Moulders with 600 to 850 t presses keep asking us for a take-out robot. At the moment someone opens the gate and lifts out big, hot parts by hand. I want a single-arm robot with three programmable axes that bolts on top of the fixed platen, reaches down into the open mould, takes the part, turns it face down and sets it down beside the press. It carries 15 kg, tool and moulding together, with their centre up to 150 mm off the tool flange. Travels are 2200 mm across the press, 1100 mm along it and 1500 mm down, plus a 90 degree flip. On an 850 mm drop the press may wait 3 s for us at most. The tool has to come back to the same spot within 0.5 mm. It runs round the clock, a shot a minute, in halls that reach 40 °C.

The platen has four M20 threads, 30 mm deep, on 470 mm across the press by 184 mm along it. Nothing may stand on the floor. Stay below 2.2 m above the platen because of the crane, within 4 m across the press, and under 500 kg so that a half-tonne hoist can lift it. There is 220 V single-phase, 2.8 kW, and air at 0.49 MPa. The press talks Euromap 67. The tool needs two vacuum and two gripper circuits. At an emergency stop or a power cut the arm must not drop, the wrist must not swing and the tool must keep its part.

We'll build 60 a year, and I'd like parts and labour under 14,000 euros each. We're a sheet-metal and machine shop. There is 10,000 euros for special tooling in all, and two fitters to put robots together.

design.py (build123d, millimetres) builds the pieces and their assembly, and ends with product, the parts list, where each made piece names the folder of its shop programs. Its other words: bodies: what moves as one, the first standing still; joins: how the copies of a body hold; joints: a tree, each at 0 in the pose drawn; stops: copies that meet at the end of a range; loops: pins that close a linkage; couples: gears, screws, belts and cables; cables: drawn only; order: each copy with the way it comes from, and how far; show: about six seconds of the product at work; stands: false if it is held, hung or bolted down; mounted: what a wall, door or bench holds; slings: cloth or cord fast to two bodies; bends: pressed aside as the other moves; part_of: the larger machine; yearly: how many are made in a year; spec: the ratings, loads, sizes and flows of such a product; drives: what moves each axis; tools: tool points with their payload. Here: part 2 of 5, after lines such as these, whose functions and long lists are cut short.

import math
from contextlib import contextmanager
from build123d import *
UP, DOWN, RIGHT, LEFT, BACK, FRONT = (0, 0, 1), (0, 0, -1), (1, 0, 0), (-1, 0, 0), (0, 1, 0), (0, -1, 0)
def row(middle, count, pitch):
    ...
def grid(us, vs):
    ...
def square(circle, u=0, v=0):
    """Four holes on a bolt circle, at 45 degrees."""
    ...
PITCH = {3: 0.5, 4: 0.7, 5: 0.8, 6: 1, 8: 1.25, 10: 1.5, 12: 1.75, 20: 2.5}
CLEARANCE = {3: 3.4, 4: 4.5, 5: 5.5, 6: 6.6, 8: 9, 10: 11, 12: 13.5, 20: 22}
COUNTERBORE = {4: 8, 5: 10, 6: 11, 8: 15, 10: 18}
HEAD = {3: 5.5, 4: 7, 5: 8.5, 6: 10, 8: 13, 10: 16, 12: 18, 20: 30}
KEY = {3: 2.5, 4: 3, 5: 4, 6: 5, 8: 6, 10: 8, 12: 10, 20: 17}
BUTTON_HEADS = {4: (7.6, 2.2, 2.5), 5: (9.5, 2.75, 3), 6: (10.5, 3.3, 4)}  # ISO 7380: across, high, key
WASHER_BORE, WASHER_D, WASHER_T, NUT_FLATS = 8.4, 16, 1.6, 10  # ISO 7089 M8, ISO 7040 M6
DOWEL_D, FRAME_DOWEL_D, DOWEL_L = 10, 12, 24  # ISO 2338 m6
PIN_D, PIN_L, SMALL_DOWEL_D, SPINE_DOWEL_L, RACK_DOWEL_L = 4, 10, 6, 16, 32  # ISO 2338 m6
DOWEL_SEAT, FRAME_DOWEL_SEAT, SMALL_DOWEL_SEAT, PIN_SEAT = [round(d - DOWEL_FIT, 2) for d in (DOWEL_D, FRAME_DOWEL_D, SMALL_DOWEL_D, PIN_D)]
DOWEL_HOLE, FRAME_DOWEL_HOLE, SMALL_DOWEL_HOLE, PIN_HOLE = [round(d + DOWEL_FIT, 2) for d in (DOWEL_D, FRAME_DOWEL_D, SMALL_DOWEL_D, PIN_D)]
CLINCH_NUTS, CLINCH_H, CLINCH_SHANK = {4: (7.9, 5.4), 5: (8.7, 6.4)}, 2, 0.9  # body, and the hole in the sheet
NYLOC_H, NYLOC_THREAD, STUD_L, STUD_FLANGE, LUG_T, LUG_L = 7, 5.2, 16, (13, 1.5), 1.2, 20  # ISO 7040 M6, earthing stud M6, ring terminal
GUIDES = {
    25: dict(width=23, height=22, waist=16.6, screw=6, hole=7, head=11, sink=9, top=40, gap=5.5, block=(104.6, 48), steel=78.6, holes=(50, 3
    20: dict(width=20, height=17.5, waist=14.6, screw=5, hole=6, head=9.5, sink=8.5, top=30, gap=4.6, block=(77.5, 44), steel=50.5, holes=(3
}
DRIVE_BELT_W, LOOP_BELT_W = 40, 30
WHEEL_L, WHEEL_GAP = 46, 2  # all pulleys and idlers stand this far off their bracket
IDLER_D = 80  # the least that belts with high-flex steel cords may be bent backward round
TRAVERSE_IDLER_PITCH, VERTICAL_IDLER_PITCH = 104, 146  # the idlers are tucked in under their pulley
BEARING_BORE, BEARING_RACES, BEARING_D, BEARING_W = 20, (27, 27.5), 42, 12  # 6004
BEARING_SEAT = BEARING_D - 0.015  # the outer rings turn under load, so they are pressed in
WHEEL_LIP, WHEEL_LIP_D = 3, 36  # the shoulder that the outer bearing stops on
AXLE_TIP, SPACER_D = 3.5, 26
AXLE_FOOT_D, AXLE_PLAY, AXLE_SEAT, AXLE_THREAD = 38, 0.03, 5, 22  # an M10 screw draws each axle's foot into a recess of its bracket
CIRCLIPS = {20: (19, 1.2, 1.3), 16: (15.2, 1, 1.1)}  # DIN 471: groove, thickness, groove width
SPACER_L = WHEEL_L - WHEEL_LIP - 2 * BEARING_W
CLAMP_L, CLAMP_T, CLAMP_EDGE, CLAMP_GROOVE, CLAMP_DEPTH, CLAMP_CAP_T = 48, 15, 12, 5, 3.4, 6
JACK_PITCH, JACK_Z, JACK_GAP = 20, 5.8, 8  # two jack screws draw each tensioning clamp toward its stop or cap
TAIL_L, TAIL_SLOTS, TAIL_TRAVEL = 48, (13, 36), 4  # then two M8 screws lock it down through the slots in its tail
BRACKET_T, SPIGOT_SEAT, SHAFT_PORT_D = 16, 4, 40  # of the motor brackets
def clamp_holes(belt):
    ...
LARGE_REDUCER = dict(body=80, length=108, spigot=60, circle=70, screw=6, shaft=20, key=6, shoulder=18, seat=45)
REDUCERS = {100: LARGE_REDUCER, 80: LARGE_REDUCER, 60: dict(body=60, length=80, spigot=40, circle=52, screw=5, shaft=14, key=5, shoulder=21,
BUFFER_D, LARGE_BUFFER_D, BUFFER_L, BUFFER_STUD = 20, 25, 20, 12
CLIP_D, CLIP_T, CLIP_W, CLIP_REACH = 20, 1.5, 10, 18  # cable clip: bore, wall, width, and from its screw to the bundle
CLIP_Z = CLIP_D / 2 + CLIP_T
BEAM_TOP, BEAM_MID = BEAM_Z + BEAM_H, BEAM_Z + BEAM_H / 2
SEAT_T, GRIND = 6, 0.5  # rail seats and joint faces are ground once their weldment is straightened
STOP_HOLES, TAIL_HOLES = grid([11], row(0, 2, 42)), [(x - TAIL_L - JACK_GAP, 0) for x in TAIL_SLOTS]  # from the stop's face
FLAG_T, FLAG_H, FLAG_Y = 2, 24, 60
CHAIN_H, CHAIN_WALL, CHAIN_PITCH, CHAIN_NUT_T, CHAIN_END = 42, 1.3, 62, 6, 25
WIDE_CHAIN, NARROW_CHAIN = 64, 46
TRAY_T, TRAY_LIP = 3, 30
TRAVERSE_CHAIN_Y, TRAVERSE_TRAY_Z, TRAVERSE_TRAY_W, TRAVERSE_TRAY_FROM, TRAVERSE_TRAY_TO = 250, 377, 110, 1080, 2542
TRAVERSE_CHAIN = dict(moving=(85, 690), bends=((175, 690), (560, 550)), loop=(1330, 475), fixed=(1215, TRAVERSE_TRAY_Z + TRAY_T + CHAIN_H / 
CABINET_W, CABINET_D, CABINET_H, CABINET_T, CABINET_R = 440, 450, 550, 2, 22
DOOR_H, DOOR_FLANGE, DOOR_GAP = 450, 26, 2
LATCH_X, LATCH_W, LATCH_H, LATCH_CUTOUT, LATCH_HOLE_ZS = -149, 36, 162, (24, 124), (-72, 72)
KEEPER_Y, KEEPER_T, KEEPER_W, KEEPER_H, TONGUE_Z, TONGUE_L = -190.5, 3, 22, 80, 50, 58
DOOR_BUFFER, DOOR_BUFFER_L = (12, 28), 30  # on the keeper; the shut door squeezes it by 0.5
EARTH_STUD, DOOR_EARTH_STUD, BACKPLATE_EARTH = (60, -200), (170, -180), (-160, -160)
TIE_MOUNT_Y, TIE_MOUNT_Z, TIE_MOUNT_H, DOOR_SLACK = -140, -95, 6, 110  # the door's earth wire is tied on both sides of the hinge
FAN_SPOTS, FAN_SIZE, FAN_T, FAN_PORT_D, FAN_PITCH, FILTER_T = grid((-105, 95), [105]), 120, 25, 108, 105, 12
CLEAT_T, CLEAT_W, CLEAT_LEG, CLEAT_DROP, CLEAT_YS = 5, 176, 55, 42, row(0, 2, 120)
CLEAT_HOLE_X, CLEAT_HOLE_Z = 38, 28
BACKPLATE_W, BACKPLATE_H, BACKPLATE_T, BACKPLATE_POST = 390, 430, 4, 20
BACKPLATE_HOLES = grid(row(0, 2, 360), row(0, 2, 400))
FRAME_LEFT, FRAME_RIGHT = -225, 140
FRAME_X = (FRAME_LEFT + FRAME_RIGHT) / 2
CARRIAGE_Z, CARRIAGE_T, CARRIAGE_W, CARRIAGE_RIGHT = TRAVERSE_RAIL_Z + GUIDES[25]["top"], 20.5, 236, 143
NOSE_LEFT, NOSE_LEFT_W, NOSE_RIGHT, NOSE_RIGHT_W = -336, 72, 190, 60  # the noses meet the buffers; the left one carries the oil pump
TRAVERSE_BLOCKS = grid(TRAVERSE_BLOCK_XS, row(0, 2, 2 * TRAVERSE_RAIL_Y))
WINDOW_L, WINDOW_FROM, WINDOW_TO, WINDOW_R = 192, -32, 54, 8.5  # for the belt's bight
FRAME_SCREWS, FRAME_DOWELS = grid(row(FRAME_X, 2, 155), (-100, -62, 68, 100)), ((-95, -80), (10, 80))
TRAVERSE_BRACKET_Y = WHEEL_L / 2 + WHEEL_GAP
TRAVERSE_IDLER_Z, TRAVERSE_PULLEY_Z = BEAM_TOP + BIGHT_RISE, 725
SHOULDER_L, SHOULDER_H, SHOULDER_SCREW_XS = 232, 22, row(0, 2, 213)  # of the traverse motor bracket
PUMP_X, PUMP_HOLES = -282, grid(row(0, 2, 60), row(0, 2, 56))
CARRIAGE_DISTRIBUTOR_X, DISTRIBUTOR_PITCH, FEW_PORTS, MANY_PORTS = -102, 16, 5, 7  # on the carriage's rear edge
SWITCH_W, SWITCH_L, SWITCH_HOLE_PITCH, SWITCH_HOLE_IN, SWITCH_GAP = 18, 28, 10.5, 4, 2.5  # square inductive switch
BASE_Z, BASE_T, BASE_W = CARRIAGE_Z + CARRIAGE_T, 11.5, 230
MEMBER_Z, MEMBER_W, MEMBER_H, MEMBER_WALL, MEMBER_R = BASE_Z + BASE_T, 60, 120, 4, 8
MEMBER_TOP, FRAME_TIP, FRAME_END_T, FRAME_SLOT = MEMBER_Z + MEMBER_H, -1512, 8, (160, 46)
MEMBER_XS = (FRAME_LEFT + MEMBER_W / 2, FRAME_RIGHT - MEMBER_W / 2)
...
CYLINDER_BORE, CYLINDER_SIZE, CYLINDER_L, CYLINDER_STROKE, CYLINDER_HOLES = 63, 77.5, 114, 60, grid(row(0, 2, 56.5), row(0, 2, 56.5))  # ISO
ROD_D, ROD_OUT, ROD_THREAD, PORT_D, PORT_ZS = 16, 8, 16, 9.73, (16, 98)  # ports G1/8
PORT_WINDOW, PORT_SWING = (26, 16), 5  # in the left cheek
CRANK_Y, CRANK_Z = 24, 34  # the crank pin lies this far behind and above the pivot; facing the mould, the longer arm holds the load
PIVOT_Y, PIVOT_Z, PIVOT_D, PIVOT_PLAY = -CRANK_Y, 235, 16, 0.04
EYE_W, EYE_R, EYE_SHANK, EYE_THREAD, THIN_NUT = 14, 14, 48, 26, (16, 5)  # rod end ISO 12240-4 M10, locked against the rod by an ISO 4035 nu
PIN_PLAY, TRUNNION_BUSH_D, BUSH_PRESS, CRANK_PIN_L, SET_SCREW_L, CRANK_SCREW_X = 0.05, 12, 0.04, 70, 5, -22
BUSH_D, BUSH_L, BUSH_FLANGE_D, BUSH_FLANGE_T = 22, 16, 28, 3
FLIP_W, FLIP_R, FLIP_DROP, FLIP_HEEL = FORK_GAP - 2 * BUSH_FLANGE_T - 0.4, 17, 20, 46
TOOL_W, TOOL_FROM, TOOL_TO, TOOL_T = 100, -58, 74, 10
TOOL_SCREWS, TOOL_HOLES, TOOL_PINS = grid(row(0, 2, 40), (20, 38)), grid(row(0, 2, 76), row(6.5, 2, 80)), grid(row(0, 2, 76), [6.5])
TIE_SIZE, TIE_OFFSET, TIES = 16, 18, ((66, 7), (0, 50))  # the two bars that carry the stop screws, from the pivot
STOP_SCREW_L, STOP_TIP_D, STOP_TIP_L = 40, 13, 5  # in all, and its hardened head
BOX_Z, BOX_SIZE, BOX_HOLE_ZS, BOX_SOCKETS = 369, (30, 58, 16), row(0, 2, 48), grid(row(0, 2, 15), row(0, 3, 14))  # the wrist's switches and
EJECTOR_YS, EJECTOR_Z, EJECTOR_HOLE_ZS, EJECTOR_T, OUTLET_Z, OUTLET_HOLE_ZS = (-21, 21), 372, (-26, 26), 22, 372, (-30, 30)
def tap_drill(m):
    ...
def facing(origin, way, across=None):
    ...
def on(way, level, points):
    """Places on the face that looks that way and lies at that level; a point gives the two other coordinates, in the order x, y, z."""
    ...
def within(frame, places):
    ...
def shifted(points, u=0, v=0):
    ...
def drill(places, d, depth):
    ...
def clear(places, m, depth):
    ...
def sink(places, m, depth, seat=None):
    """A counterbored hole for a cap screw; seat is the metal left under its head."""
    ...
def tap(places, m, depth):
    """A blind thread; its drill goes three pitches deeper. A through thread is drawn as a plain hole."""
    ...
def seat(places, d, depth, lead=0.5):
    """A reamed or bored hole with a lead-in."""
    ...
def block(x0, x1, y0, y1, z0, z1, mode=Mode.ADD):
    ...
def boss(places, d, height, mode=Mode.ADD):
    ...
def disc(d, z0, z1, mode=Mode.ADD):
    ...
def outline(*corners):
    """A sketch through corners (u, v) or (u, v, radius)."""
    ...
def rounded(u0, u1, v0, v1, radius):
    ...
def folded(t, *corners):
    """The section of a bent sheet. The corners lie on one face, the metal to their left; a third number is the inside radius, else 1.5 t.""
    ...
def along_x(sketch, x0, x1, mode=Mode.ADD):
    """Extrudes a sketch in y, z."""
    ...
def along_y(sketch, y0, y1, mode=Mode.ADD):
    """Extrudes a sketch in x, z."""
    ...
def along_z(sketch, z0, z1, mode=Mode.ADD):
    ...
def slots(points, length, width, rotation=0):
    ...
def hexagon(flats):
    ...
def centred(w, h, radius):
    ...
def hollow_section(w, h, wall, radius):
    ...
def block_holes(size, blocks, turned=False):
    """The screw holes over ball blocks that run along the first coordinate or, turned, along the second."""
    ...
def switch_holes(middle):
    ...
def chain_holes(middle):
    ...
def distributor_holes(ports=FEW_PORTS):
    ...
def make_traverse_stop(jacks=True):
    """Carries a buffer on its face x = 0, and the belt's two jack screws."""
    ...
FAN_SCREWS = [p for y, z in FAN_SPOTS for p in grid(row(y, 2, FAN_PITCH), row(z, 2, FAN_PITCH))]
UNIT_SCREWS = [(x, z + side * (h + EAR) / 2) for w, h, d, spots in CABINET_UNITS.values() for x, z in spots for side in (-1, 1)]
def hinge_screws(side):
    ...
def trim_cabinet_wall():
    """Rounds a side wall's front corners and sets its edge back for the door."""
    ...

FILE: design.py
def make_fan_wall():
    x, y, z, t = CABINET_W / 2, CABINET_D / 2, CABINET_H / 2, CABINET_T
    with BuildPart() as wall:
        block(-x, t - x, -y, y, -z, z)
        trim_cabinet_wall()
        drill(on(LEFT, -x, FAN_SPOTS), FAN_PORT_D, t)
        clear(on(LEFT, -x, FAN_SCREWS), 4, t)
    return wall.part


def make_cabinet_lid():
    """Roof and floor; the rounded front edge meets the door."""
    x, y, z, t = CABINET_W / 2 - CABINET_T, CABINET_D / 2, CABINET_H / 2, CABINET_T
    with BuildPart() as lid:
        along_x(folded(t, (y - t, z), (-y, z, CABINET_R - t), (-y, DOOR_H / 2 + DOOR_GAP)), -x, x)
        chamfer(lid.edges().filter_by(Axis.Z).group_by(Axis.Y)[-1], 2 * t)
    return lid.part


def make_door_keeper():
    """The latch's tongue turns behind it; it carries the buffer that keeps the shut door from rattling."""
    with BuildPart() as keeper:
        along_y(outline((0, -KEEPER_H / 2), (KEEPER_W, -KEEPER_H / 2, 5), (KEEPER_W, KEEPER_H / 2, 5), (0, KEEPER_H / 2)), -KEEPER_T, 0)
        clear(on(BACK, 0, [DOOR_BUFFER]), 6, KEEPER_T)
    return keeper.part


def make_door():
    x, y, t = CABINET_W / 2, -CABINET_D / 2, CABINET_T
    with BuildPart() as door:
        along_z(folded(t, (-x, y + DOOR_FLANGE), (-x, y), (x, y), (x, y + DOOR_FLANGE)), -DOOR_H / 2, DOOR_H / 2)
        w, h = LATCH_CUTOUT
        along_y(rounded(LATCH_X - w / 2, LATCH_X + w / 2, -h / 2, h / 2, 2), y, y + t, Mode.SUBTRACT)
        clear(on(FRONT, y, grid([LATCH_X], LATCH_HOLE_ZS)), 4, t)
        drill(on(RIGHT, x, hinge_screws(-1)), CLINCH_NUTS[4][1], t)
    return door.part


def make_backplate():
    with BuildPart() as plate:
        along_y(centred(BACKPLATE_W, BACKPLATE_H, 5), 0, BACKPLATE_T)
        clear(on(FRONT, 0, BACKPLATE_HOLES + [BACKPLATE_EARTH]), 6, BACKPLATE_T)
        drill(on(FRONT, 0, UNIT_SCREWS), 4, BACKPLATE_T)
    return plate.part


def make_cabinet_cleat():
    with BuildPart() as cleat:
        along_y(folded(CLEAT_T, (CLEAT_LEG, 0), (0, 0), (0, -CLEAT_DROP)), -CLEAT_W / 2, CLEAT_W / 2)
        clear(on(UP, 0, grid([CLEAT_HOLE_X], CLEAT_YS)), 5, CLEAT_T)
        drill(on(LEFT, 0, grid(CLEAT_YS, [-CLEAT_HOLE_Z])), 5, CLEAT_T)
    return cleat.part


# ================================================================ traverse carriage

def bight_window():
    return rounded(FRAME_X - WINDOW_L / 2, FRAME_X + WINDOW_L / 2, WINDOW_FROM, WINDOW_TO, WINDOW_R)


TRAVERSE_SWITCH_Z = BEAM_TOP + FLAG_H + SWITCH_GAP + SWITCH_L - SWITCH_HOLE_IN  # the height of its screws
SHOULDER_SCREWS = shifted(grid(SHOULDER_SCREW_XS, [0]), FRAME_X, TRAVERSE_BRACKET_Y + BRACKET_T / 2)


def make_carriage_plate():
    t, y, left, right, r = CARRIAGE_T, CARRIAGE_W / 2, NOSE_LEFT_W / 2, NOSE_RIGHT_W / 2, WINDOW_R
    half = [(NOSE_LEFT, left, 6), (FRAME_LEFT, left, r), (FRAME_LEFT, y, 3), (CARRIAGE_RIGHT, y, 3), (CARRIAGE_RIGHT, right, r), (NOSE_RIGHT, right, 6)]
    with BuildPart() as plate:
        along_z(outline(*half, *[(u, -v, radius) for u, v, radius in half[::-1]]), 0, t)
        along_z(bight_window(), 0, t, Mode.SUBTRACT)
        sink(on(UP, t, block_holes(25, TRAVERSE_BLOCKS)), 6, t, 13)
        drill(on(UP, t, FRAME_SCREWS), 10, t)
        seat(on(UP, t, FRAME_DOWELS), FRAME_DOWEL_SEAT, t)
        drill(on(UP, t, shifted(PUMP_HOLES, PUMP_X)), 6, t)
        tap(on(BACK, y, [(CARRIAGE_DISTRIBUTOR_X + v, t / 2) for _, v in distributor_holes(MANY_PORTS)]), 5, 10)
        tap(on(RIGHT, CARRIAGE_RIGHT, grid(switch_holes(FLAG_Y), [TRAVERSE_SWITCH_Z - CARRIAGE_Z])) + on(LEFT, FRAME_LEFT, grid(switch_holes(-FLAG_Y), [TRAVERSE_SWITCH_Z - CARRIAGE_Z])), 3, 8)
    return plate.part


def axle_seat(places):
    seat(places, AXLE_FOOT_D, AXLE_SEAT)
    clear(places, 10, BRACKET_T)


def make_traverse_motor_bracket():
    """About the pulley's axis. Its shoulders stand on the frame's base; its tongue reaches down to the belt with both idlers."""
    foot, idler, reach = MEMBER_Z - TRAVERSE_PULLEY_Z, TRAVERSE_IDLER_Z - TRAVERSE_PULLEY_Z, TRAVERSE_IDLER_PITCH / 2
    land, reducer = AXLE_FOOT_D / 2 + 9, LARGE_REDUCER
    tongue = reach + land
    half = [(tongue, idler - land, 10), (tongue, foot, 6.5), (SHOULDER_L / 2, foot), (SHOULDER_L / 2, foot + SHOULDER_H), (tongue, foot + SHOULDER_H, 12), (36, 45, 15)]
    with BuildPart() as bracket:
        along_y(outline(*half, *[(-c[0], *c[1:]) for c in half[::-1]]), 0, BRACKET_T)
        seat(on(BACK, BRACKET_T, [(0, 0)]), reducer["spigot"], SPIGOT_SEAT)
        drill(on(BACK, BRACKET_T, [(0, 0)]), SHAFT_PORT_D, BRACKET_T)
        sink(on(FRONT, 0, square(reducer["circle"])), reducer["screw"], BRACKET_T)
        axle_seat(on(FRONT, 0, grid((-reach, reach), [idler])))
        clear(on(UP, foot + SHOULDER_H, grid(SHOULDER_SCREW_XS, [BRACKET_T / 2])), 8, SHOULDER_H)
    return bracket.part


def make_idler():
    r, lip, end = BEARING_SEAT / 2, WHEEL_LIP, WHEEL_L
    with BuildPart() as idler:
        revolve(Plane.XZ * outline((r + 0.5, 0), (IDLER_D / 2 - 0.5, 0), (IDLER_D / 2, 0.5), (IDLER_D / 2, end), (WHEEL_LIP_D / 2, end), (WHEEL_LIP_D / 2, end - lip), (r, end - lip), (r, 0.5)), Axis.Z)
    return idler.part


def axle_profile():
    """Diameters and heights from the tip down: bearing seats, shoulder, and the foot that sits in the bracket. z = 0 is the foot's underside."""
    shoulder, d, foot = AXLE_SEAT + WHEEL_GAP, BEARING_BORE, AXLE_FOOT_D - AXLE_PLAY
    tip = shoulder + WHEEL_L - WHEEL_LIP + AXLE_TIP
    return [(d - 1.6, tip), (d, tip - 0.8), (d, shoulder), (SPACER_D, shoulder), (SPACER_D, shoulder - 1), (foot, shoulder - 1), (foot, 0.5), (foot - 1, 0)]


def make_axle():
    profile, (groove, _, width) = axle_profile(), CIRCLIPS[BEARING_BORE]
    with BuildPart() as axle:
        revolve(Plane.XZ * outline((0, profile[0][1]), *[(d / 2, z) for d, z in profile], (0, 0)), Axis.Z)
        z = profile[0][1] - AXLE_TIP
        revolve(Plane.XZ * outline((groove / 2, z), (BEARING_BORE, z), (BEARING_BORE, z + width), (groove / 2, z + width)), Axis.Z, mode=Mode.SUBTRACT)
        tap(on(DOWN, 0, [(0, 0)]), 10, AXLE_THREAD)
    return axle.part


def make_bearing_spacer():
    with BuildPart() as spacer:
        disc(SPACER_D, 0, SPACER_L)
        disc(BEARING_BORE + 0.5, 0, SPACER_L, Mode.SUBTRACT)
    return spacer.part


# ================================================================ crosswise frame: two tubes welded between a base and an end plate

MEMBER_MID = MEMBER_Z + MEMBER_H / 2
REAR_BUMPER_X = BRACE_X + BRACE_T / 2
FRONT_BUMPER_HOLES = [(x, FRAME_TIP + BUMPER_L - y) for y, x in BUMPER_HOLES]
REAR_BUMPER_SCREWS = [(REAR_BUMPER_X - x, REAR_BUMPER_Y + y) for y, x in STOP_HOLES]


def make_frame_base():
    with BuildPart() as base:
        along_z(rounded(FRAME_LEFT, FRAME_RIGHT, -BASE_W / 2, BASE_W / 2, 3), 0, BASE_T)
        along_z(bight_window(), 0, BASE_T, Mode.SUBTRACT)
        clear(on(UP, BASE_T, FRAME_SCREWS), 10, BASE_T)
        seat(on(DOWN, 0, FRAME_DOWELS), FRAME_DOWEL_HOLE, BASE_T)
        drill(on(UP, BASE_T, SHOULDER_SCREWS + REAR_BUMPER_SCREWS), 8, BASE_T)
    return base.part


def make_member(side):
    x, top, wall = MEMBER_XS[side > 0], MEMBER_H / 2, MEMBER_WALL
    outer, inner = ((LEFT, RIGHT), (RIGHT, LEFT))[side > 0]
    with BuildPart() as member:
        along_y(hollow_section(MEMBER_W, MEMBER_H, wall, MEMBER_R), FRAME_TIP, BASE_W / 2)
        drill(on(UP, top, grid([0], CROSSWISE_RAIL_HOLES)), 5, wall)
        drill(on(UP, top, FRONT_BUMPER_HOLES), 8, wall)
        clear(on(UP, top, CROSSWISE_PINS), PIN_D, wall)
        drill(on(UP, top, [(0, v) for u, v in DECK_SCREWS if u == x]), 4, wall)
        drill(on(outer, side * MEMBER_W / 2, [(HOOD_SCREW[0], HOOD_SCREW[1] - MEMBER_MID)]), 4, wall)
        if side < 0:
            drill(on(outer, -MEMBER_W / 2, grid(CROSSWISE_TRAY_HOLES, [CROSSWISE_TRAY_Z + CROSSWISE_TRAY_HOLE_Z - MEMBER_MID])), 4, wall)
            drill(on(outer, -MEMBER_W / 2, [(MEMBER_PORT_Y, MEMBER_PORT_Z - MEMBER_MID)]), MEMBER_PORT_D, wall)
        else:
            drill(on(UP, top, grid([0], HANGER_HOLE_YS)), 4, wall)
            drill(on(inner, -MEMBER_W / 2, shifted(grid(CROSSWISE_TAB_YS, TAB_HOLES), 0, CROSSWISE_TAB_Z - MEMBER_MID)), 4, wall)
    return member.part


def make_left_member():
    return make_member(-1)


def make_right_member():
    return make_member(1)


def make_frame_end_plate():
    half = (FRAME_RIGHT - FRAME_LEFT) / 2
    with BuildPart() as plate:
        along_y(rounded(-half, half, -MEMBER_H / 2, MEMBER_H / 2, 3), -FRAME_END_T, 0)
        along_y(slots([(0, 0)], *FRAME_SLOT), -FRAME_END_T, 0, Mode.SUBTRACT)
    return plate.part


def make_crosswise_rail_seat():
    with BuildPart() as strip:
        block(-CROSSWISE_SEAT_W / 2, CROSSWISE_SEAT_W / 2, FRAME_TIP, CROSSWISE_RAIL_Y + CROSSWISE_RAIL_L / 2, 0, SEAT_T)
        drill(on(UP, SEAT_T, grid([0], CROSSWISE_RAIL_HOLES)), 5, SEAT_T)
        drill(on(UP, SEAT_T, FRONT_BUMPER_HOLES), 8, SEAT_T)
        drill(on(UP, SEAT_T, CROSSWISE_PINS), PIN_SEAT, SEAT_T)
    return strip.part


def make_rack_ledge():
    with BuildPart() as ledge:
        block(0, LEDGE_W, -LEDGE_L / 2, LEDGE_L / 2, -LEDGE_T, 0)
        drill(on(UP, 0, grid([RACK_GAP + RACK_HOLE_IN], RACK_HOLES)), 6, LEDGE_T)
        drill(on(UP, 0, grid([RACK_GAP + RACK_HOLE_IN], RACK_DOWELS)), SMALL_DOWEL_SEAT, LEDGE_T)
    return ledge.part


def make_crosswise_stop():
    heel, (near, far) = -CROSSWISE_SEAT_W / 2, BUMPER_POST
    with BuildPart() as stop:
        along_x(outline((heel, 0), (far, 0), (far, BUMPER_H, 3), (near, BUMPER_H, 1.5), (near, BUMPER_FOOT, 5.5), (heel, BUMPER_FOOT)), 0, BUMPER_L)
        clear(on(UP, BUMPER_H, BUMPER_HOLES), 8, BUMPER_H)
        tap(on(LEFT, 0, [(BUMPER_OFFSET, BUMPER_BUFFER_Z)]), 6, BUFFER_STUD + 2)
    return stop.part


def make_crosswise_rear_stop():
    return make_traverse_stop(jacks=False)


def make_crosswise_tray():
    w, lip, tip = CROSSWISE_TRAY_W, CROSSWISE_TRAY_LIP, FRAME_TIP - FRAME_END_T
    with BuildPart() as tray:
        along_y(folded(TRAY_T, (-w, lip), (-w, 0), (0, 0), (0, CROSSWISE_TRAY_HOLE_Z + 9)), tip, CROSSWISE_TRAY_TO)
        along_x(outline((tip, 10), (tip + 90, lip), (tip, lip)), -w, -w / 2, Mode.SUBTRACT)
        clear(on(RIGHT, 0, grid(CROSSWISE_TRAY_HOLES, [CROSSWISE_TRAY_HOLE_Z])), 4, TRAY_T)
        clear(on(UP, TRAY_T, grid(chain_holes(CROSSWISE_CHAIN_X - FRAME_LEFT), [CROSSWISE_CHAIN["fixed"][0] - CHAIN_END])), 5, TRAY_T)
    return tray.part


def make_switch_tab():
    with BuildPart() as tab:
        along_z(rounded(0, TAB_L, -TAB_W / 2, TAB_W / 2, 3), 0, TAB_T)
        clear(on(UP, TAB_T, grid(TAB_HOLES, [0])), 4, TAB_T)
    return tab.part


# ================================================================ hood and deck

DECK_LIP_SCREWS = grid(DECK_LIP_XS, [MEMBER_TOP + DECK_LIP - 10])


def make_hood_wrap():
    with BuildPart() as wrap:
        along_x(folded(HOOD_T, (HOOD_REAR, HOOD_NOTCH_Z), (HOOD_REAR, HOOD_TOP, HOOD_R - HOOD_T), (HOOD_FRONT, HOOD_TOP), (HOOD_FRONT, MEMBER_TOP + 1)), FRAME_LEFT, FRAME_RIGHT)
        drill(on(UP, HOOD_TOP, [(BEACON_X, BEACON_Y)]), BEACON_PORT_D, HOOD_T)
        clear(on(UP, HOOD_TOP, shifted(grid(BEACON_HOLE_XS, [0]), BEACON_X, BEACON_Y)), 4, HOOD_T)
        clear(on(BACK, HOOD_REAR, DECK_LIP_SCREWS), 4, HOOD_T)
    return wrap.part


def make_hood_side():
    with BuildPart() as side:
        along_x(outline((HOOD_FRONT, HOOD_SKIRT_Z, 3), (HOOD_NOTCH_Y, HOOD_SKIRT_Z, 3), (HOOD_NOTCH_Y, HOOD_NOTCH_Z, 3), (HOOD_REAR, HOOD_NOTCH_Z), (HOOD_REAR, HOOD_TOP, HOOD_R), (HOOD_FRONT, HOOD_TOP, 2.5 * HOOD_T)), 0, HOOD_T)
        along_x(slots(HOOD_SLOTS, *HOOD_SLOT), 0, HOOD_T, Mode.SUBTRACT)
        clear(on(RIGHT, HOOD_T, [HOOD_SCREW]), 4, HOOD_T)
    return side.part


def make_deck():
    """Lies across the members above the traverse motor, and carries valves and board."""
    rear, left, right, (step_x, step_y) = HOOD_REAR - HOOD_T, FRAME_LEFT + 8, FRAME_RIGHT - 8, DECK_STEP
    with BuildPart() as deck:
        along_x(folded(DECK_T, (DECK_FRONT, 0), (rear, 0), (rear, DECK_LIP)), left, right)
        along_z(outline((step_x, step_y, 5), (right, step_y), (right, rear), (step_x, rear)), 0, DECK_LIP, Mode.SUBTRACT)
        clear(on(UP, DECK_T, DECK_SCREWS), 4, DECK_T)
        drill(on(UP, DECK_T, [DECK_PORT[:2]]), DECK_PORT[2], DECK_T)
        drill(on(UP, DECK_T, shifted(MANIFOLD_HOLES, MANIFOLD_X, MANIFOLD_Y)), 4, DECK_T)
        drill(on(UP, DECK_T, shifted(BOARD_HOLES, BOARD_X, BOARD_Y)), 3, DECK_T)
        drill(on(BACK, rear, shifted(DECK_LIP_SCREWS, 0, -MEMBER_TOP)), 4, DECK_T)
    return deck.part


HANGER_Z = TRAVERSE_CHAIN["moving"][1] + CHAIN_H / 2  # its underside, on the chain


def make_chain_hanger():
    drop, low = BASE_W / 2 + 2 * HANGER_T, HANGER_Z - MEMBER_TOP
    with BuildPart() as hanger:
        along_x(folded(HANGER_T, (HANGER_HOLE_YS[0] - 12, 0), (drop, 0), (drop, low), (TRAVERSE_CHAIN_Y + WIDE_CHAIN / 2, low)), -HANGER_W / 2, HANGER_W / 2)
        clear(on(UP, HANGER_T, grid([0], HANGER_HOLE_YS)), 4, HANGER_T)
        clear(on(DOWN, low, grid([0], chain_holes(TRAVERSE_CHAIN_Y))), 5, HANGER_T)
    return hanger.part


def make_junction_board():
    with BuildPart() as board:
        block(-BOARD_L / 2, BOARD_L / 2, -BOARD_W / 2, BOARD_W / 2, 0, BOARD_T)
        drill(on(UP, BOARD_T, BOARD_HOLES), 3.2, BOARD_T)
    return board.part


# ================================================================ saddle

MOUNT_SCREWS = shifted(MOUNT_HOLES, PINION_X, PINION_Y)
CHEEK_SCREWS = grid([NOTCH_RIGHT + CHEEK_T / 2], CHEEK_SCREW_YS)
BRACE_TOP_SCREWS, BRACE_SCREWS = grid([BRACE_X + BRACE_T / 2], BRACE_YS), grid([BRACE_X + BRACE_T / 2], BRACE_ZS)
BRACKET_FOOT_SCREWS = grid([VERTICAL_BRACKET_X + BRACKET_T / 2], VERTICAL_BRACKET_YS)
BRACKET_SIDE_SCREWS = grid([SPINE_Y + SPINE_T / 2], VERTICAL_BRACKET_ZS)
CROSSWISE_SWITCH_X = FRAME_RIGHT - MEMBER_W - TAB_T - SWITCH_GAP - SWITCH_L + SWITCH_HOLE_IN  # of its screws
CROSSWISE_SWITCH_SCREWS = [(CROSSWISE_SWITCH_X, v) for y in CROSSWISE_SWITCH_YS for v in switch_holes(y)]
ARM_SWITCH_X, ARM_DOWN_SWITCH_X = [face - TAB_T - SWITCH_GAP - SWITCH_L + SWITCH_HOLE_IN for face in (ARM_X - TUBE_SIZE / 2, STAGE_X - STAGE_W / 2)]
DISTRIBUTOR_SCREWS = shifted(distributor_holes(), DISTRIBUTOR_X, DISTRIBUTOR_Y)
DRIP = (RACK_X + RACK_SIZE - MODULE, PINION_Y)

SADDLE_CLIPS = [facing((x, y, SADDLE_TOP), UP, way) * Pos(0, -CLIP_REACH) for x, y, way in ((-212, BUNDLE_YS[0], RIGHT), (BUNDLE_X, -185, BACK), (-142, BUNDLE_YS[1], RIGHT))]
BRACE_CLIPS = [facing((BRACE_X + BRACE_T, BUNDLE_YS[2], z), RIGHT, DOWN) * Pos(0, -CLIP_REACH) for z in BUNDLE_CLIP_ZS]


def make_saddle_plate():
    """A fork that rides on the four crosswise blocks; the arm passes through its notch."""
    t = SADDLE_T
    with BuildPart() as plate:
        along_z(outline((FRAME_LEFT, SADDLE_FRONT, 3), (NOTCH_LEFT, SADDLE_FRONT), (NOTCH_LEFT, SPINE_REAR, WINDOW_R), (NOTCH_RIGHT, SPINE_REAR, WINDOW_R), (NOTCH_RIGHT, SADDLE_FRONT, 3),
                        (FRAME_RIGHT, SADDLE_FRONT, 3), (FRAME_RIGHT, SADDLE_REAR, 3), (FRAME_LEFT, SADDLE_REAR, 3)), 0, t)
        sink(on(UP, t, block_holes(20, CROSSWISE_BLOCKS, True)), 5, t)
        sink(on(UP, t, CHEEK_SCREWS + BRACE_TOP_SCREWS), 6, t)
        sink(on(DOWN, 0, BRACKET_FOOT_SCREWS), 8, t)
        drill(on(UP, t, MOUNT_SCREWS), 10, t)  # oversize: the mount slides to set the pinion's mesh
        tap(on(UP, t, POST_SCREWS), 6, 14)
        drill(on(UP, t, [OIL_PORT]), OIL_PORT_D, t)
        drill(on(UP, t, [DRIP]), DRIP_D, t)
        along_z(slots([(BUNDLE_SLOT_X, BUNDLE_YS[1])], *BUNDLE_SLOT), 0, t, Mode.SUBTRACT)
        tap(within(Pos(0, 0, -SADDLE_Z), SADDLE_CLIPS), 4, 10)
        drill(on(FRONT, SPINE_REAR, grid(SPINE_DOWEL_XS, [t / 2])), SMALL_DOWEL_SEAT, SPINE_DOWEL_L / 2 + 2)
        tap(on(UP, t, GUARD_SCREWS + DISTRIBUTOR_SCREWS), 5, 10)
        tap(on(DOWN, 0, CROSSWISE_SWITCH_SCREWS) + on(UP, t, grid([ARM_DOWN_SWITCH_X], switch_holes(STAGE_Y))), 3, 8)
        tap(on(FRONT, SPINE_REAR, grid(SPINE_SCREW_XS, [t / 2])), 8, 16)
        tap(on(FRONT, SADDLE_FRONT, grid(BAR_SCREW_XS, [t / 2])), 5, 12)
    return plate.part


def make_spine():
    """The upright that carries the first stage's two blocks."""
    t, step, right = SPINE_T, VERTICAL_BRACKET_X, BRACE_X + BRACE_T
    with BuildPart() as spine:
        along_y(outline((SPINE_LEFT, SPINE_FROM, 3), (right, SPINE_FROM, 3), (right, SADDLE_TOP, 3), (step, SADDLE_TOP, 6.5), (step, SPINE_TO, 3), (SPINE_LEFT, SPINE_TO, 3)), 0, t)
        sink(on(BACK, t, block_holes(20, grid([ARM_X], MAIN_BLOCK_ZS), True)), 5, t)
        sink(on(FRONT, 0, grid(SPINE_SCREW_XS, [SADDLE_MID])), 8, t)
        sink(on(FRONT, 0, BRACE_SCREWS), 6, t)
        seat(on(BACK, t, grid(SPINE_DOWEL_XS, [SADDLE_MID])), SMALL_DOWEL_HOLE, t)
        tap(on(RIGHT, step, shifted(BRACKET_SIDE_SCREWS, -SPINE_Y)), 6, 12)
        tap(on(UP, SPINE_TO, [(ARM_X, t / 2)]) + on(DOWN, SPINE_FROM, [(ARM_X, t / 2)]), 6, BUFFER_STUD + 2)
    return spine.part


def make_spine_brace():
    rear, nose, (low, high) = SPINE_REAR + BRACE_D, REAR_BUMPER_Y - REAR_OVERRUN, BRACE_NOSE
    with BuildPart() as brace:
        along_x(outline((SPINE_REAR, BRACE_FROM), (SPINE_REAR + 20, BRACE_FROM, 3), (nose, low, 3), (nose, high, 2), (rear, high, 8.5), (rear, SADDLE_Z), (SPINE_REAR, SADDLE_Z)), 0, BRACE_T)
        tap(on(FRONT, SPINE_REAR, shifted(BRACE_SCREWS, -BRACE_X)) + on(UP, SADDLE_Z, shifted(BRACE_TOP_SCREWS, -BRACE_X)), 6, 13)
        drill(within(Pos(-BRACE_X, 0, 0), BRACE_CLIPS), 4, BRACE_T)
    return brace.part


def make_vertical_motor_bracket():
    """About the pulley's axis. It stands on the saddle and braces the spine's upper half."""
    foot, idler, reach, reducer = SADDLE_TOP - VERTICAL_PULLEY_Z, VERTICAL_IDLER_Y - VERTICAL_PULLEY_Y, VERTICAL_IDLER_PITCH / 2, LARGE_REDUCER
    front, rear, top = SPINE_Y - VERTICAL_PULLEY_Y, SADDLE_REAR - VERTICAL_PULLEY_Y, reach + AXLE_FOOT_D / 2 + 9
    with BuildPart() as bracket:
        along_x(outline((-15, foot), (rear, foot), (rear, 36, 15), (idler + 20, top, 15), (front, top, 10), (front, foot + 10, 3)), 0, BRACKET_T)
        seat(on(LEFT, 0, [(0, 0)]), reducer["spigot"], SPIGOT_SEAT)
        drill(on(LEFT, 0, [(0, 0)]), SHAFT_PORT_D, BRACKET_T)
        sink(on(RIGHT, BRACKET_T, square(reducer["circle"]) + shifted(BRACKET_SIDE_SCREWS, -VERTICAL_PULLEY_Y, -VERTICAL_PULLEY_Z)), 6, BRACKET_T)
        axle_seat(on(RIGHT, BRACKET_T, grid([idler], (-reach, reach))))
        tap(on(DOWN, foot, shifted(BRACKET_FOOT_SCREWS, -VERTICAL_BRACKET_X, -VERTICAL_PULLEY_Y)), 8, 16)
    return bracket.part


def make_crosswise_motor_mount():
    """About the pinion's axis: a shelf for the reducer, on a post that hangs from the saddle."""
    half, top, reducer = MOUNT_W / 2, SADDLE_Z - MOUNT_Z, REDUCERS[60]
    with BuildPart() as mount:
        along_y(outline((-30, 0), (MOUNT_POST[1], 0), (MOUNT_POST[1], top), (MOUNT_POST[0], top), (MOUNT_POST[0], MOUNT_SHELF, 8.5), (-30, MOUNT_SHELF)), -half, half)
        seat(on(DOWN, 0, [(0, 0)]), reducer["spigot"], MOUNT_SHELF)
        sink(on(UP, MOUNT_SHELF, square(reducer["circle"])), reducer["screw"], MOUNT_SHELF)
        tap(on(UP, top, MOUNT_HOLES), 8, 18)
    return mount.part


def make_saddle_cheek():
    with BuildPart() as cheek:
        along_x(outline((CHEEK_FRONT + 6, CHEEK_FROM, 3), (CHEEK_REAR, CHEEK_FROM, 3), (CHEEK_REAR, SADDLE_Z), (CHEEK_FRONT, SADDLE_Z), (CHEEK_FRONT, MEMBER_Z)), 0, CHEEK_T)
        sink(on(RIGHT, CHEEK_T, ANCHOR_HOLES), 6, CHEEK_T)
        tap(on(UP, SADDLE_Z, shifted(CHEEK_SCREWS, -NOTCH_RIGHT)), 6, 13)
    return cheek.part


def make_belt_anchor():
    """Reaches in behind the arm's cover and holds the doubling belt's right run still."""
    foot, front = NOTCH_RIGHT - ANCHOR_X, LOOP_Y - LOOP_BELT_W / 2 - CLAMP_EDGE
    with BuildPart() as anchor:
        along_z(outline((0, front), (ANCHOR_T, front), (ANCHOR_T, ANCHOR_FOOT[0], 8.5), (foot, ANCHOR_FOOT[0]), (foot, ANCHOR_FOOT[1]), (0, ANCHOR_FOOT[1])), -CLAMP_L / 2, CLAMP_L / 2)
        clear(on(RIGHT, ANCHOR_T, [(LOOP_Y + v, u) for u, v in clamp_holes(LOOP_BELT_W)]), 5, ANCHOR_T)
        tap(on(RIGHT, foot, shifted(ANCHOR_HOLES, 0, -LOOP_CLAMP_ZS[1])), 6, 12)
    return anchor.part


def make_switch_bar():
    right, stem, head, neck = NOTCH_LEFT, NOTCH_LEFT - BAR_W, NOTCH_LEFT - BAR_HEAD_W, SADDLE_Z - 2
    with BuildPart() as bar:
        along_y(outline((right, BAR_FROM, 2), (right, BAR_TO, 2), (head, BAR_TO, 2), (head, neck, 2), (stem, neck, 6.5), (stem, BAR_FROM, 2)), -BAR_T, 0)
        clear(on(FRONT, -BAR_T, grid(BAR_SCREW_XS, [SADDLE_MID])), 5, BAR_T)
        drill(on(FRONT, -BAR_T, grid([ARM_SWITCH_X], switch_holes(ARM_SWITCH_Z))), 3, BAR_T)
    return bar.part


POST_Z, POST_DISTRIBUTOR_SCREWS = SADDLE_TOP + POST_FOOT_T, shifted(distributor_holes(), *POST_DISTRIBUTOR)


def make_post_foot():
    (front, rear), right, step = POST_YS, POST_SCREWS[-1][0] + 14, POST_X + POST_FLANGES[0] + 3
    with BuildPart() as foot:
        along_z(outline((POST_X, front, 3), (step, front, 3), (step, SADDLE_FRONT, 5), (right, SADDLE_FRONT, 3), (right, rear, 3), (POST_X, rear, 3)), 0, POST_FOOT_T)
        clear(on(UP, POST_FOOT_T, POST_SCREWS), 6, POST_FOOT_T)
    return foot.part


def make_chain_post():
    """A channel, welded on its foot: it holds the arm chain's fixed end and guides its first links."""
    (front, rear), (short, long), t = POST_YS, POST_FLANGES, POST_T
    with BuildPart() as post:
        along_z(folded(t, (long, rear), (0, rear), (0, front), (short, front)), 0, POST_TOP - POST_Z)
        drill(on(BACK, rear, [POST_PORT]), POST_PORT_D, t)
        drill(on(LEFT, 0, shifted(POST_DISTRIBUTOR_SCREWS, 0, -POST_Z)), CLINCH_NUTS[5][1], t)
        clear(on(LEFT, 0, grid(chain_holes(ARM_CHAIN_Y), [ARM_CHAIN["fixed"][1] + CHAIN_END - POST_Z])), 5, t)
    return post.part


SHELF_Z = CROSSWISE_CHAIN["moving"][1] + CHAIN_H / 2
SHELF_SCREWS = grid(chain_holes(CROSSWISE_CHAIN_X), [CROSSWISE_CHAIN["moving"][0] - CHAIN_END])


def make_chain_shelf():
    (front, rear), top = SHELF_YS, POST_TOP - SHELF_Z
    with BuildPart() as shelf:
        along_y(folded(POST_T, (CROSSWISE_CHAIN_X - WIDE_CHAIN / 2 - POST_X, 0), (0, 0), (0, top)), front, rear)
        along_x(outline((front, top - 16), (front + 24, top), (front, top)), -POST_T, 0, Mode.SUBTRACT)
        clear(on(DOWN, 0, shifted(SHELF_SCREWS, -POST_X)), 5, POST_T)
    return shelf.part


def make_pulley_guard():
    t, top, rear, foot = GUARD_T, GUARD_TOP - SADDLE_TOP, SADDLE_REAR, GUARD_SCREWS[0][0] + 9 - GUARD_X
    with BuildPart() as guard:
        along_y(folded(t, (VERTICAL_BRACKET_X - GUARD_X, top - t), (-t, top - t), (-t, 0), (foot, 0)), GUARD_FRONT, rear)
        block(-t, foot, GUARD_FRONT, SPINE_REAR + 6, 0, 8, Mode.SUBTRACT)
        clear(on(UP, t, shifted(GUARD_SCREWS, -GUARD_X)), 5, t)
        along_x(outline((GUARD_FRONT, top - 8), (GUARD_ROOF[0], top - 8), (GUARD_ROOF[0], top), (GUARD_FRONT, top)), VERTICAL_BRACKET_X - GUARD_X, 0, Mode.SUBTRACT)
        along_x(outline((rear, GUARD_SHOULDER - SADDLE_TOP), (rear, top), (GUARD_ROOF[1], top), (GUARD_ROOF[1], top - 8)), VERTICAL_BRACKET_X - GUARD_X, 0, Mode.SUBTRACT)
        drill(on(RIGHT, 0, shifted([GUARD_EYE], 0, -SADDLE_TOP)), 16, t)
    return guard.part


# ================================================================ first stage

LOOP_BRACKETS = [Pos(LOOP_X, STAGE_FRONT, z) * Rot(0, turn, 0) for z, turn in zip(LOOP_ZS, (180, 0))]
TENSIONER_SCREWS = [(LOOP_X, z + way * v) for z, way in ((LOOP_ZS[0] - TENSIONER_TRAVEL, -1), (LOOP_ZS[1], 1)) for v in TENSIONER_HOLE_ZS]  # the belt pulls the lower bracket against its slots' ends
STAGE_CAP_SCREWS = grid([STAGE_X + u for u in STAGE_PORTS], [STAGE_Y])
VERTICAL_JACKS = grid(row(VERTICAL_BELT_X, 2, JACK_PITCH), [STAGE_REAR + JACK_Z])
LOOP_JACK = (LOOP_X, STAGE_FRONT - TENSIONER_JACK)


def first_stage_section():
    with BuildSketch() as section:
        RectangleRounded(STAGE_W, STAGE_D, 3)
        with Locations((ARM_X - STAGE_X + (GUIDES[20]["width"] + STAGE_RIB[0]) / 2, 0)):
            Rectangle(STAGE_RIB[0], STAGE_D + 2 * STAGE_RIB[1])
        for start, end, front, rear in STAGE_ROOMS:
            add(rounded(start, end, front - STAGE_D / 2, STAGE_D / 2 - rear, 3), mode=Mode.SUBTRACT)
        with Locations(*grid(STAGE_PORTS, [0])):
            Circle(tap_drill(8) / 2, mode=Mode.SUBTRACT)
    return section.sketch


def make_first_stage():
    rail, length = [ARM_X - STAGE_X], STAGE_TO - STAGE_FROM
    with BuildPart() as stage:
        along_z(first_stage_section(), 0, length)
        drill(on(BACK, STAGE_D / 2, shifted(grid(rail, MAIN_RAIL_HOLES), 0, -STAGE_FROM)) + on(FRONT, -STAGE_D / 2, shifted(grid(rail, FRONT_RAIL_HOLES), 0, -STAGE_FROM)), 5, STAGE_WALL)
        drill(on(FRONT, -STAGE_D / 2, shifted(TENSIONER_SCREWS, -STAGE_X, -STAGE_FROM)), 8, STAGE_ROOMS[-1][2])
        drill(on(BACK, STAGE_D / 2, [(VERTICAL_BELT_X - STAGE_X, VERTICAL_TAIL_Z - u - STAGE_FROM) for u in TAIL_SLOTS]), 8, STAGE_ROOMS[-1][3])
        drill(on(LEFT, -STAGE_W / 2, [(0, ARM_DOWN_TAB_Z - u - STAGE_FROM) for u in TAB_HOLES]), 4, STAGE_WALL)
        drill(on(UP, length, grid(STAGE_PORTS, [0])) + on(DOWN, 0, grid(STAGE_PORTS, [0])), 8, 22)
    return stage.part


def make_stage_cap(top=False):
    """Closes the profile, takes the belts' jack screws and the cover, and meets the spine's buffer with its tail."""
    t, left, front, right, r = STAGE_CAP_T, STAGE_X - STAGE_W / 2, ARM_FRONT + COVER_T, COVER_RIGHT - COVER_T, 6.5
    with BuildPart() as cap:
        along_z(outline((left, STAGE_FRONT - STAGE_CAP_LIP, 3), (COVER_LEFT, STAGE_FRONT - STAGE_CAP_LIP, r), (COVER_LEFT, front, 2), (right, front, 4), (right, COVER_REAR, 3), (STAGE_X + STAGE_W / 2, STAGE_Y, 10),
                        (STAGE_X + STAGE_W / 2, STAGE_CAP_REAR - 10, 3), (ARM_X + 14, STAGE_CAP_REAR - 10, r), (ARM_X + 14, SPINE_REAR, 5), (ARM_X - 14, SPINE_REAR, 5), (left, STAGE_REAR, 10)), 0, t)
        clear(on(UP, t, STAGE_CAP_SCREWS), 8, t)
        clear(on(UP, t, VERTICAL_JACKS + [LOOP_JACK] * top), 6, t)
        tap(on(FRONT, front, [(COVER_FRONT_X, t / 2)]) + on(RIGHT, right, grid(COVER_SIDE_YS, [t / 2])), 5, 10)
    return cap.part


def make_top_cap():
    return make_stage_cap(True)


def make_bottom_cap():
    return make_stage_cap()


def make_loop_bracket():
    """About its axle. The slots in its toe let the upper one be drawn up to tension the doubling belt, and locked with the pulley in place."""
    t, half, (heel, end) = TENSIONER_T, TENSIONER_W / 2, TENSIONER_BOSS
    with BuildPart() as bracket:
        along_y(rounded(-half, half, TENSIONER_TOE, end, 3), -t, 0)
        block(-half, half, -t, -TENSIONER_SEAT, TENSIONER_TOE, heel, Mode.SUBTRACT)
        along_y(slots(grid([0], TENSIONER_HOLE_ZS), 8 + 2 * TENSIONER_TRAVEL, CLEARANCE[8], 90), -t, 0, Mode.SUBTRACT)
        axle_seat(on(FRONT, -t, [(0, 0)]))
        drill(on(BACK, 0, [(0, 0)]), COUNTERBORE[10], t - BRACKET_T)
        tap(on(UP, end, [(0, -TENSIONER_JACK)]), 6, 21)
    return bracket.part


def make_arm_cover():
    with BuildPart() as cover:
        along_z(folded(COVER_T, (COVER_LEFT, ARM_FRONT), (COVER_RIGHT, ARM_FRONT), (COVER_RIGHT, COVER_REAR)), STAGE_FROM - STAGE_CAP_T, STAGE_TO + STAGE_CAP_T)
        clear(on(FRONT, ARM_FRONT, grid([COVER_FRONT_X], COVER_ZS)) + on(RIGHT, COVER_RIGHT, grid(COVER_SIDE_YS, COVER_ZS)), 5, COVER_T)
    return cover.part


# ================================================================ second stage

CARRIER_CLAMP_SCREWS = [(LOOP_Y + v, LOOP_CLAMP_ZS[0] + u) for u, v in clamp_holes(LOOP_BELT_W)]
ARM_TAB_Y = ARM_FRONT + TAB_L - 13  # the tab's heel


def second_stage_section():
    half = TUBE_SIZE / 2
    with BuildSketch() as section:
        RectangleRounded(TUBE_SIZE, TUBE_SIZE, 3)
        add(rounded(TUBE_WALL - half, half - TUBE_THICK_WALL, TUBE_WALL - half, half - TUBE_WALL, 1), mode=Mode.SUBTRACT)
        add(rounded(1 - half, TUBE_RIB[0] - half, *TUBE_RIB[1:], 1))
        with Locations(*TUBE_PORTS):
            RectangleRounded(12, 12, 3)
            Circle(tap_drill(6) / 2, mode=Mode.SUBTRACT)
        with Locations(*grid(row(0, 3, 15), (-half, half))):  # flutes
            Circle(1, mode=Mode.SUBTRACT)
    return section.sketch


def make_second_stage():
    half, length = TUBE_SIZE / 2, TUBE_TO - TUBE_FROM
    with BuildPart() as stage:
        along_z(second_stage_section(), 0, length)
        drill(on(RIGHT, half, shifted(CARRIER_SCREWS, -TUBE_Y, -TUBE_FROM)), 5, TUBE_THICK_WALL)
        drill(on(LEFT, -half, [(ARM_TAB_Y - u - TUBE_Y, ARM_SWITCH_Z - TUBE_FROM) for u in TAB_HOLES]), 4, TUBE_RIB[0])
        drill(on(BACK, half, [(0, TUBE_HOSE_Z - TUBE_FROM)]), TUBE_HOSE_D, TUBE_WALL)
        drill(on(UP, length, TUBE_PORTS) + on(DOWN, 0, TUBE_PORTS), 6, 18)
    return stage.part


def make_carrier():
    """An angle: its back sits on the two front blocks, its leg holds the second stage and the doubling belt's left run."""
    inside = ARM_X + TUBE_SIZE / 2
    leg = CARRIER_FACE - inside
    with BuildPart() as carrier:
        block(ARM_X - 25, CARRIER_FACE, 0, CARRIER_T, CARRIER_FROM, CARRIER_TO)
        block(inside, CARRIER_FACE, 2 - TUBE_SIZE, 0, CARRIER_LEG_FROM, CARRIER_TO)
        sink(on(FRONT, 0, block_holes(20, grid([ARM_X], FRONT_BLOCK_ZS), True)), 5, CARRIER_T, 2.8)
        sink(on(RIGHT, CARRIER_FACE, shifted(CARRIER_SCREWS, -CARRIER_Y)) + on(LEFT, inside, shifted(CARRIER_CLAMP_SCREWS, -CARRIER_Y)), 5, leg)
    return carrier.part


def make_second_stage_cap():
    half, t = TUBE_SIZE / 2, TUBE_CAP_T
    with BuildPart() as cap:
        along_z(rounded(-half, TUBE_CAP_RIGHT, -half, half, 3), 0, t)
        along_z(rounded(-15, 15, -20, 20, 8), 0, t, Mode.SUBTRACT)
        sink(on(UP, t, TUBE_PORTS), 6, t)
        tap(on(FRONT, -half, grid(TUBE_CAP_HOLE_XS, [t / 2])), 4, 9)
    return cap.part


STRAP_X = ARM_X + sum(TUBE_CAP_HOLE_XS) / 2
STRAP_SCREWS = grid([ARM_X + u for u in TUBE_CAP_HOLE_XS], [TUBE_TO + TUBE_CAP_T / 2]) + grid([STRAP_X], STRAP_HOLE_ZS)


def make_chain_strap():
    with BuildPart() as strap:
        along_y(outline((-STRAP_W / 2, 0, 2), (STRAP_W / 2, 0, 2), (STRAP_W / 2, STRAP_TOP - TUBE_TO, 10), (-STRAP_W / 2, STRAP_TOP - TUBE_TO, 10)), -STRAP_T, 0)
        along_y(slots([(0, STRAP_TOP - TUBE_TO - 32)], 34, 14, 90), -STRAP_T, 0, Mode.SUBTRACT)
        clear(on(FRONT, -STRAP_T, shifted(STRAP_SCREWS, -STRAP_X, -TUBE_TO)), 4, STRAP_T)
    return strap.part


# ================================================================ wrist

EJECTOR_SCREWS, OUTLET_SCREWS = shifted(grid(EJECTOR_YS, EJECTOR_HOLE_ZS), 0, EJECTOR_Z), shifted(grid([0], OUTLET_HOLE_ZS), 0, OUTLET_Z)
BOX_SCREWS, PIVOT_GRIP = shifted(grid([0], BOX_HOLE_ZS), 0, BOX_Z), FORK_GAP + 2 * FORK_T


def make_wrist_adapter():
    t, pocket = ADAPTER_T, TUBE_SIZE + ADAPTER_PLAY
    with BuildPart() as plate:
        along_z(centred(*ADAPTER_SIZE, 3), 0, t)
        along_z(centred(pocket, pocket, 3), t - ADAPTER_POCKET, t, Mode.SUBTRACT)
        sink(on(DOWN, 0, TUBE_PORTS), 6, t)
        clear(on(UP, t, FORK_HOLES), 6, t)
        seat(on(DOWN, 0, FORK_PINS), PIN_HOLE, t, 0.3)
    return plate.part


def make_wrist_head():
    with BuildPart() as plate:
        along_z(centred(HEAD_L, HEAD_W, 3), 0, HEAD_T)
        sink(on(UP, HEAD_T, CYLINDER_HOLES), 8, HEAD_T)
        drill(on(LEFT, -HEAD_L / 2, [(0, HEAD_T / 2)]) + on(RIGHT, HEAD_L / 2, [(0, HEAD_T / 2)]), DOWEL_SEAT, TRUNNION_SEAT + 2)
    return plate.part


def make_wrist_cheek(side):
    """About the flip's axis. The left one lets the air ports through and carries the switch box; the right one carries the vacuum generators."""
    front, rear, top, r, t = -PIVOT_Y - FORK_W / 2, -PIVOT_Y + FORK_W / 2, FORK_TOP - PIVOT_Z, FLIP_R + 1, FORK_T
    ear = TIES[0][0] + TIE_SIZE / 2 + 1
    with BuildPart() as cheek:
        along_x(outline((-r, -r, r - 1), (rear, -r, 10), (ear, -4, 8), (ear, r, 8), (rear, 2 * r, 12), (rear, top), (front, top), (front, r + 16, 12), (-r, r - 4, 12)), 0, t)
        seat(on(RIGHT, t, [(0, 0)]), PIVOT_D, t)
        seat(on(RIGHT, t, [(-PIVOT_Y, TRUNNION_Z - PIVOT_Z)]), TRUNNION_BUSH_D, t)
        clear(on(RIGHT, t, TIES), 6, t)
        tap(on(UP, top, grid([t / 2], [v - PIVOT_Y for u, v in FORK_HOLES if u > 0])), 6, 15)
        drill(on(UP, top, [(t / 2, FORK_PINS[0][1] - PIVOT_Y)]), PIN_SEAT, PIN_L / 2 + 2)
        if side < 0:
            along_x(slots(grid([PORT_SWING - PIVOT_Y], [HEAD_Z - z - PIVOT_Z for z in PORT_ZS]), *PORT_WINDOW), 0, t, Mode.SUBTRACT)
        drill(on(RIGHT, t, shifted(BOX_SCREWS if side < 0 else EJECTOR_SCREWS + OUTLET_SCREWS, -PIVOT_Y, -PIVOT_Z)), 4, t)
    return cheek.part


def make_left_wrist_cheek():
    return make_wrist_cheek(-1)


def make_right_wrist_cheek():
    return make_wrist_cheek(1)


def make_stop_bar():
    with BuildPart() as bar:
        block(-FORK_GAP / 2, FORK_GAP / 2, -TIE_SIZE / 2, TIE_SIZE / 2, -TIE_SIZE / 2, TIE_SIZE / 2)
        drill(on(UP, TIE_SIZE / 2, [(TIE_OFFSET, 0)]), 8, TIE_SIZE)
        tap(on(LEFT, -FORK_GAP / 2, [(0, 0)]) + on(RIGHT, FORK_GAP / 2, [(0, 0)]), 6, 12)
    return bar.part


def make_flip_block():
    half, lug = FLIP_W / 2, 11
    with BuildPart() as flip:
        along_x(outline((-FLIP_R, -FLIP_DROP), (FLIP_HEEL, -FLIP_DROP), (FLIP_HEEL, -6, 5), (CRANK_Y + 7, CRANK_Z + 21, lug), (-FLIP_R, 9, FLIP_R)), -half, half)
        block(-EYE_W / 2 - 0.2, EYE_W / 2 + 0.2, -FLIP_R, FLIP_HEEL, CRANK_Z - EYE_R - 2, 2 * CRANK_Z, Mode.SUBTRACT)
        seat(on(RIGHT, half, [(0, 0)]) + on(LEFT, -half, [(0, 0)]), BUSH_D, FLIP_W)
        drill(on(RIGHT, half, [(CRANK_Y, CRANK_Z)]), DOWEL_D, FLIP_W)
        drill(on(UP, 2 * CRANK_Z, [(CRANK_SCREW_X, CRANK_Y)]), 4, CRANK_Z)
        tap(on(DOWN, -FLIP_DROP, TOOL_SCREWS), 6, 15)
    return flip.part


def make_tool_plate():
    with BuildPart() as plate:
        along_z(rounded(-TOOL_W / 2, TOOL_W / 2, TOOL_FROM, TOOL_TO, 6), -TOOL_T, 0)
        sink(on(DOWN, -TOOL_T, TOOL_SCREWS), 6, TOOL_T)
        drill(on(DOWN, -TOOL_T, TOOL_HOLES), 8, TOOL_T)
        seat(on(DOWN, -TOOL_T, TOOL_PINS), 6, TOOL_T)
    return plate.part


def make_flip_pin():
    (groove, _, width), r, end = CIRCLIPS[PIVOT_D], (PIVOT_D - PIVOT_PLAY) / 2, PIVOT_GRIP + 2 * AXLE_TIP
    with BuildPart() as pin:
        revolve(Plane.XZ * outline((0, 0), (r - 0.8, 0), (r, 0.8), (r, end - 0.8), (r - 0.8, end), (0, end)), Axis.Z)
        for z in (AXLE_TIP - width, end - AXLE_TIP):
            revolve(Plane.XZ * outline((groove / 2, z), (PIVOT_D, z), (PIVOT_D, z + width), (groove / 2, z + width)), Axis.Z, mode=Mode.SUBTRACT)
    return pin.part


# ================================================================ bought: fasteners

def make_cap_screw(m, length):
    with BuildPart() as screw:
        disc(HEAD[m], 0, m)
        disc(m, -length, 0)
        chamfer(screw.edges().group_by(Axis.Z)[-1], m / 12)
        chamfer(screw.edges().group_by(Axis.Z)[0], 0.6 * PITCH[m])
        along_z(hexagon(KEY[m]), 0.45 * m, m, Mode.SUBTRACT)
    return screw.part


def make_button_screw(m, length):
    d, h, key = BUTTON_HEADS[m]
    with BuildPart() as screw:
        revolve(Plane.XZ * outline((0, -length), (0.38 * m, -length), (m / 2, 0.12 * m - length), (m / 2, 0), (d / 2, 0), (d / 2, 0.15 * h), (0.45 * d, 0.4 * h), (0.34 * d, 0.78 * h), (0.22 * d, h), (0, h)), Axis.Z)
        along_z(hexagon(key), 0.4 * h, h, Mode.SUBTRACT)
    return screw.part


def make_set_screw(m, length, key):
    with BuildPart() as screw:
        disc(m, -length, 0)
        chamfer(screw.edges().group_by(Axis.Z)[0], min(0.6, m / 8))
        along_z(hexagon(key), -m / 2, 0, Mode.SUBTRACT)
    return screw.part


def make_stop_screw():
    with BuildPart() as screw:
        add(make_set_screw(8, STOP_SCREW_L, 4))
        disc(STOP_TIP_D, -STOP_SCREW_L, STOP_TIP_L - STOP_SCREW_L)
    return screw.part

def make_clinch_nut(m):
    body, shank = CLINCH_NUTS[m]
    with BuildPart() as nut:
        disc(body, 0, CLINCH_H)
        disc(shank, -CLINCH_SHANK, 0)
        disc(m, -CLINCH_SHANK, CLINCH_H, Mode.SUBTRACT)
    return nut.part


def make_nyloc_nut():
    with BuildPart() as nut:
        along_z(hexagon(NUT_FLATS), 0, NYLOC_THREAD)
        disc(NUT_FLATS - 1, NYLOC_THREAD, NYLOC_H)
        disc(6, 0, NYLOC_H, Mode.SUBTRACT)
    return nut.part


def make_earth_stud():
    with BuildPart() as stud:
        disc(STUD_FLANGE[0], 0, STUD_FLANGE[1])
        disc(6, 0, STUD_L)
        chamfer(stud.edges().group_by(Axis.Z)[-1], 0.6)
    return stud.part


def make_earth_lug():
    with BuildPart() as lug:
        disc(12, 0, LUG_T)
        block(0, LUG_L, -2.5, 2.5, 0, LUG_T)
        boss(on(RIGHT, 10, [(0, 2.8)]), 5.6, LUG_L - 10)  # crimp barrel
        disc(6.4, 0, LUG_T, Mode.SUBTRACT)
    return lug.part


def make_tie_mount():
    """The wire runs along its x."""
    with BuildPart() as mount:
        along_z(centred(20, 20, 2), 0, 2)
        along_x(rounded(-3.5, 3.5, 0, TIE_MOUNT_H + 3.5, 2), -2, 2)
        drill(on(RIGHT, 2, [(0, TIE_MOUNT_H)]), 4.2, 4)
    return mount.part


def make_cable_clip():
    """About its screw; the bundle runs along its x."""
    with BuildPart() as clip:
        along_z(rounded(-CLIP_W / 2, CLIP_W / 2, -CLIP_W / 2, CLIP_REACH, 2), 0, CLIP_T)
        ring = on(RIGHT, -CLIP_W / 2, [(CLIP_REACH, CLIP_Z - 0.1)])
        boss(ring, CLIP_D + 2 * CLIP_T - 0.4, CLIP_W)
        boss(ring, CLIP_D, CLIP_W, Mode.SUBTRACT)
        clear(on(UP, CLIP_T, [(0, 0)]), 4, CLIP_T)
    return clip.part


def make_member_bush():
    """Lines the left member's open end, where the cables go in."""
    w, h, r = MEMBER_W - 2 * MEMBER_WALL + BUSH_PRESS, MEMBER_H - 2 * MEMBER_WALL + BUSH_PRESS, MEMBER_R - MEMBER_WALL
    with BuildPart() as bush:
        along_y(centred(w, h, r), -14, 0)
        along_y(centred(MEMBER_W - 1, MEMBER_H - 1, MEMBER_R), 0, 3)
        along_y(centred(w - 3, h - 3, r), -14, 3, Mode.SUBTRACT)
    return bush.part
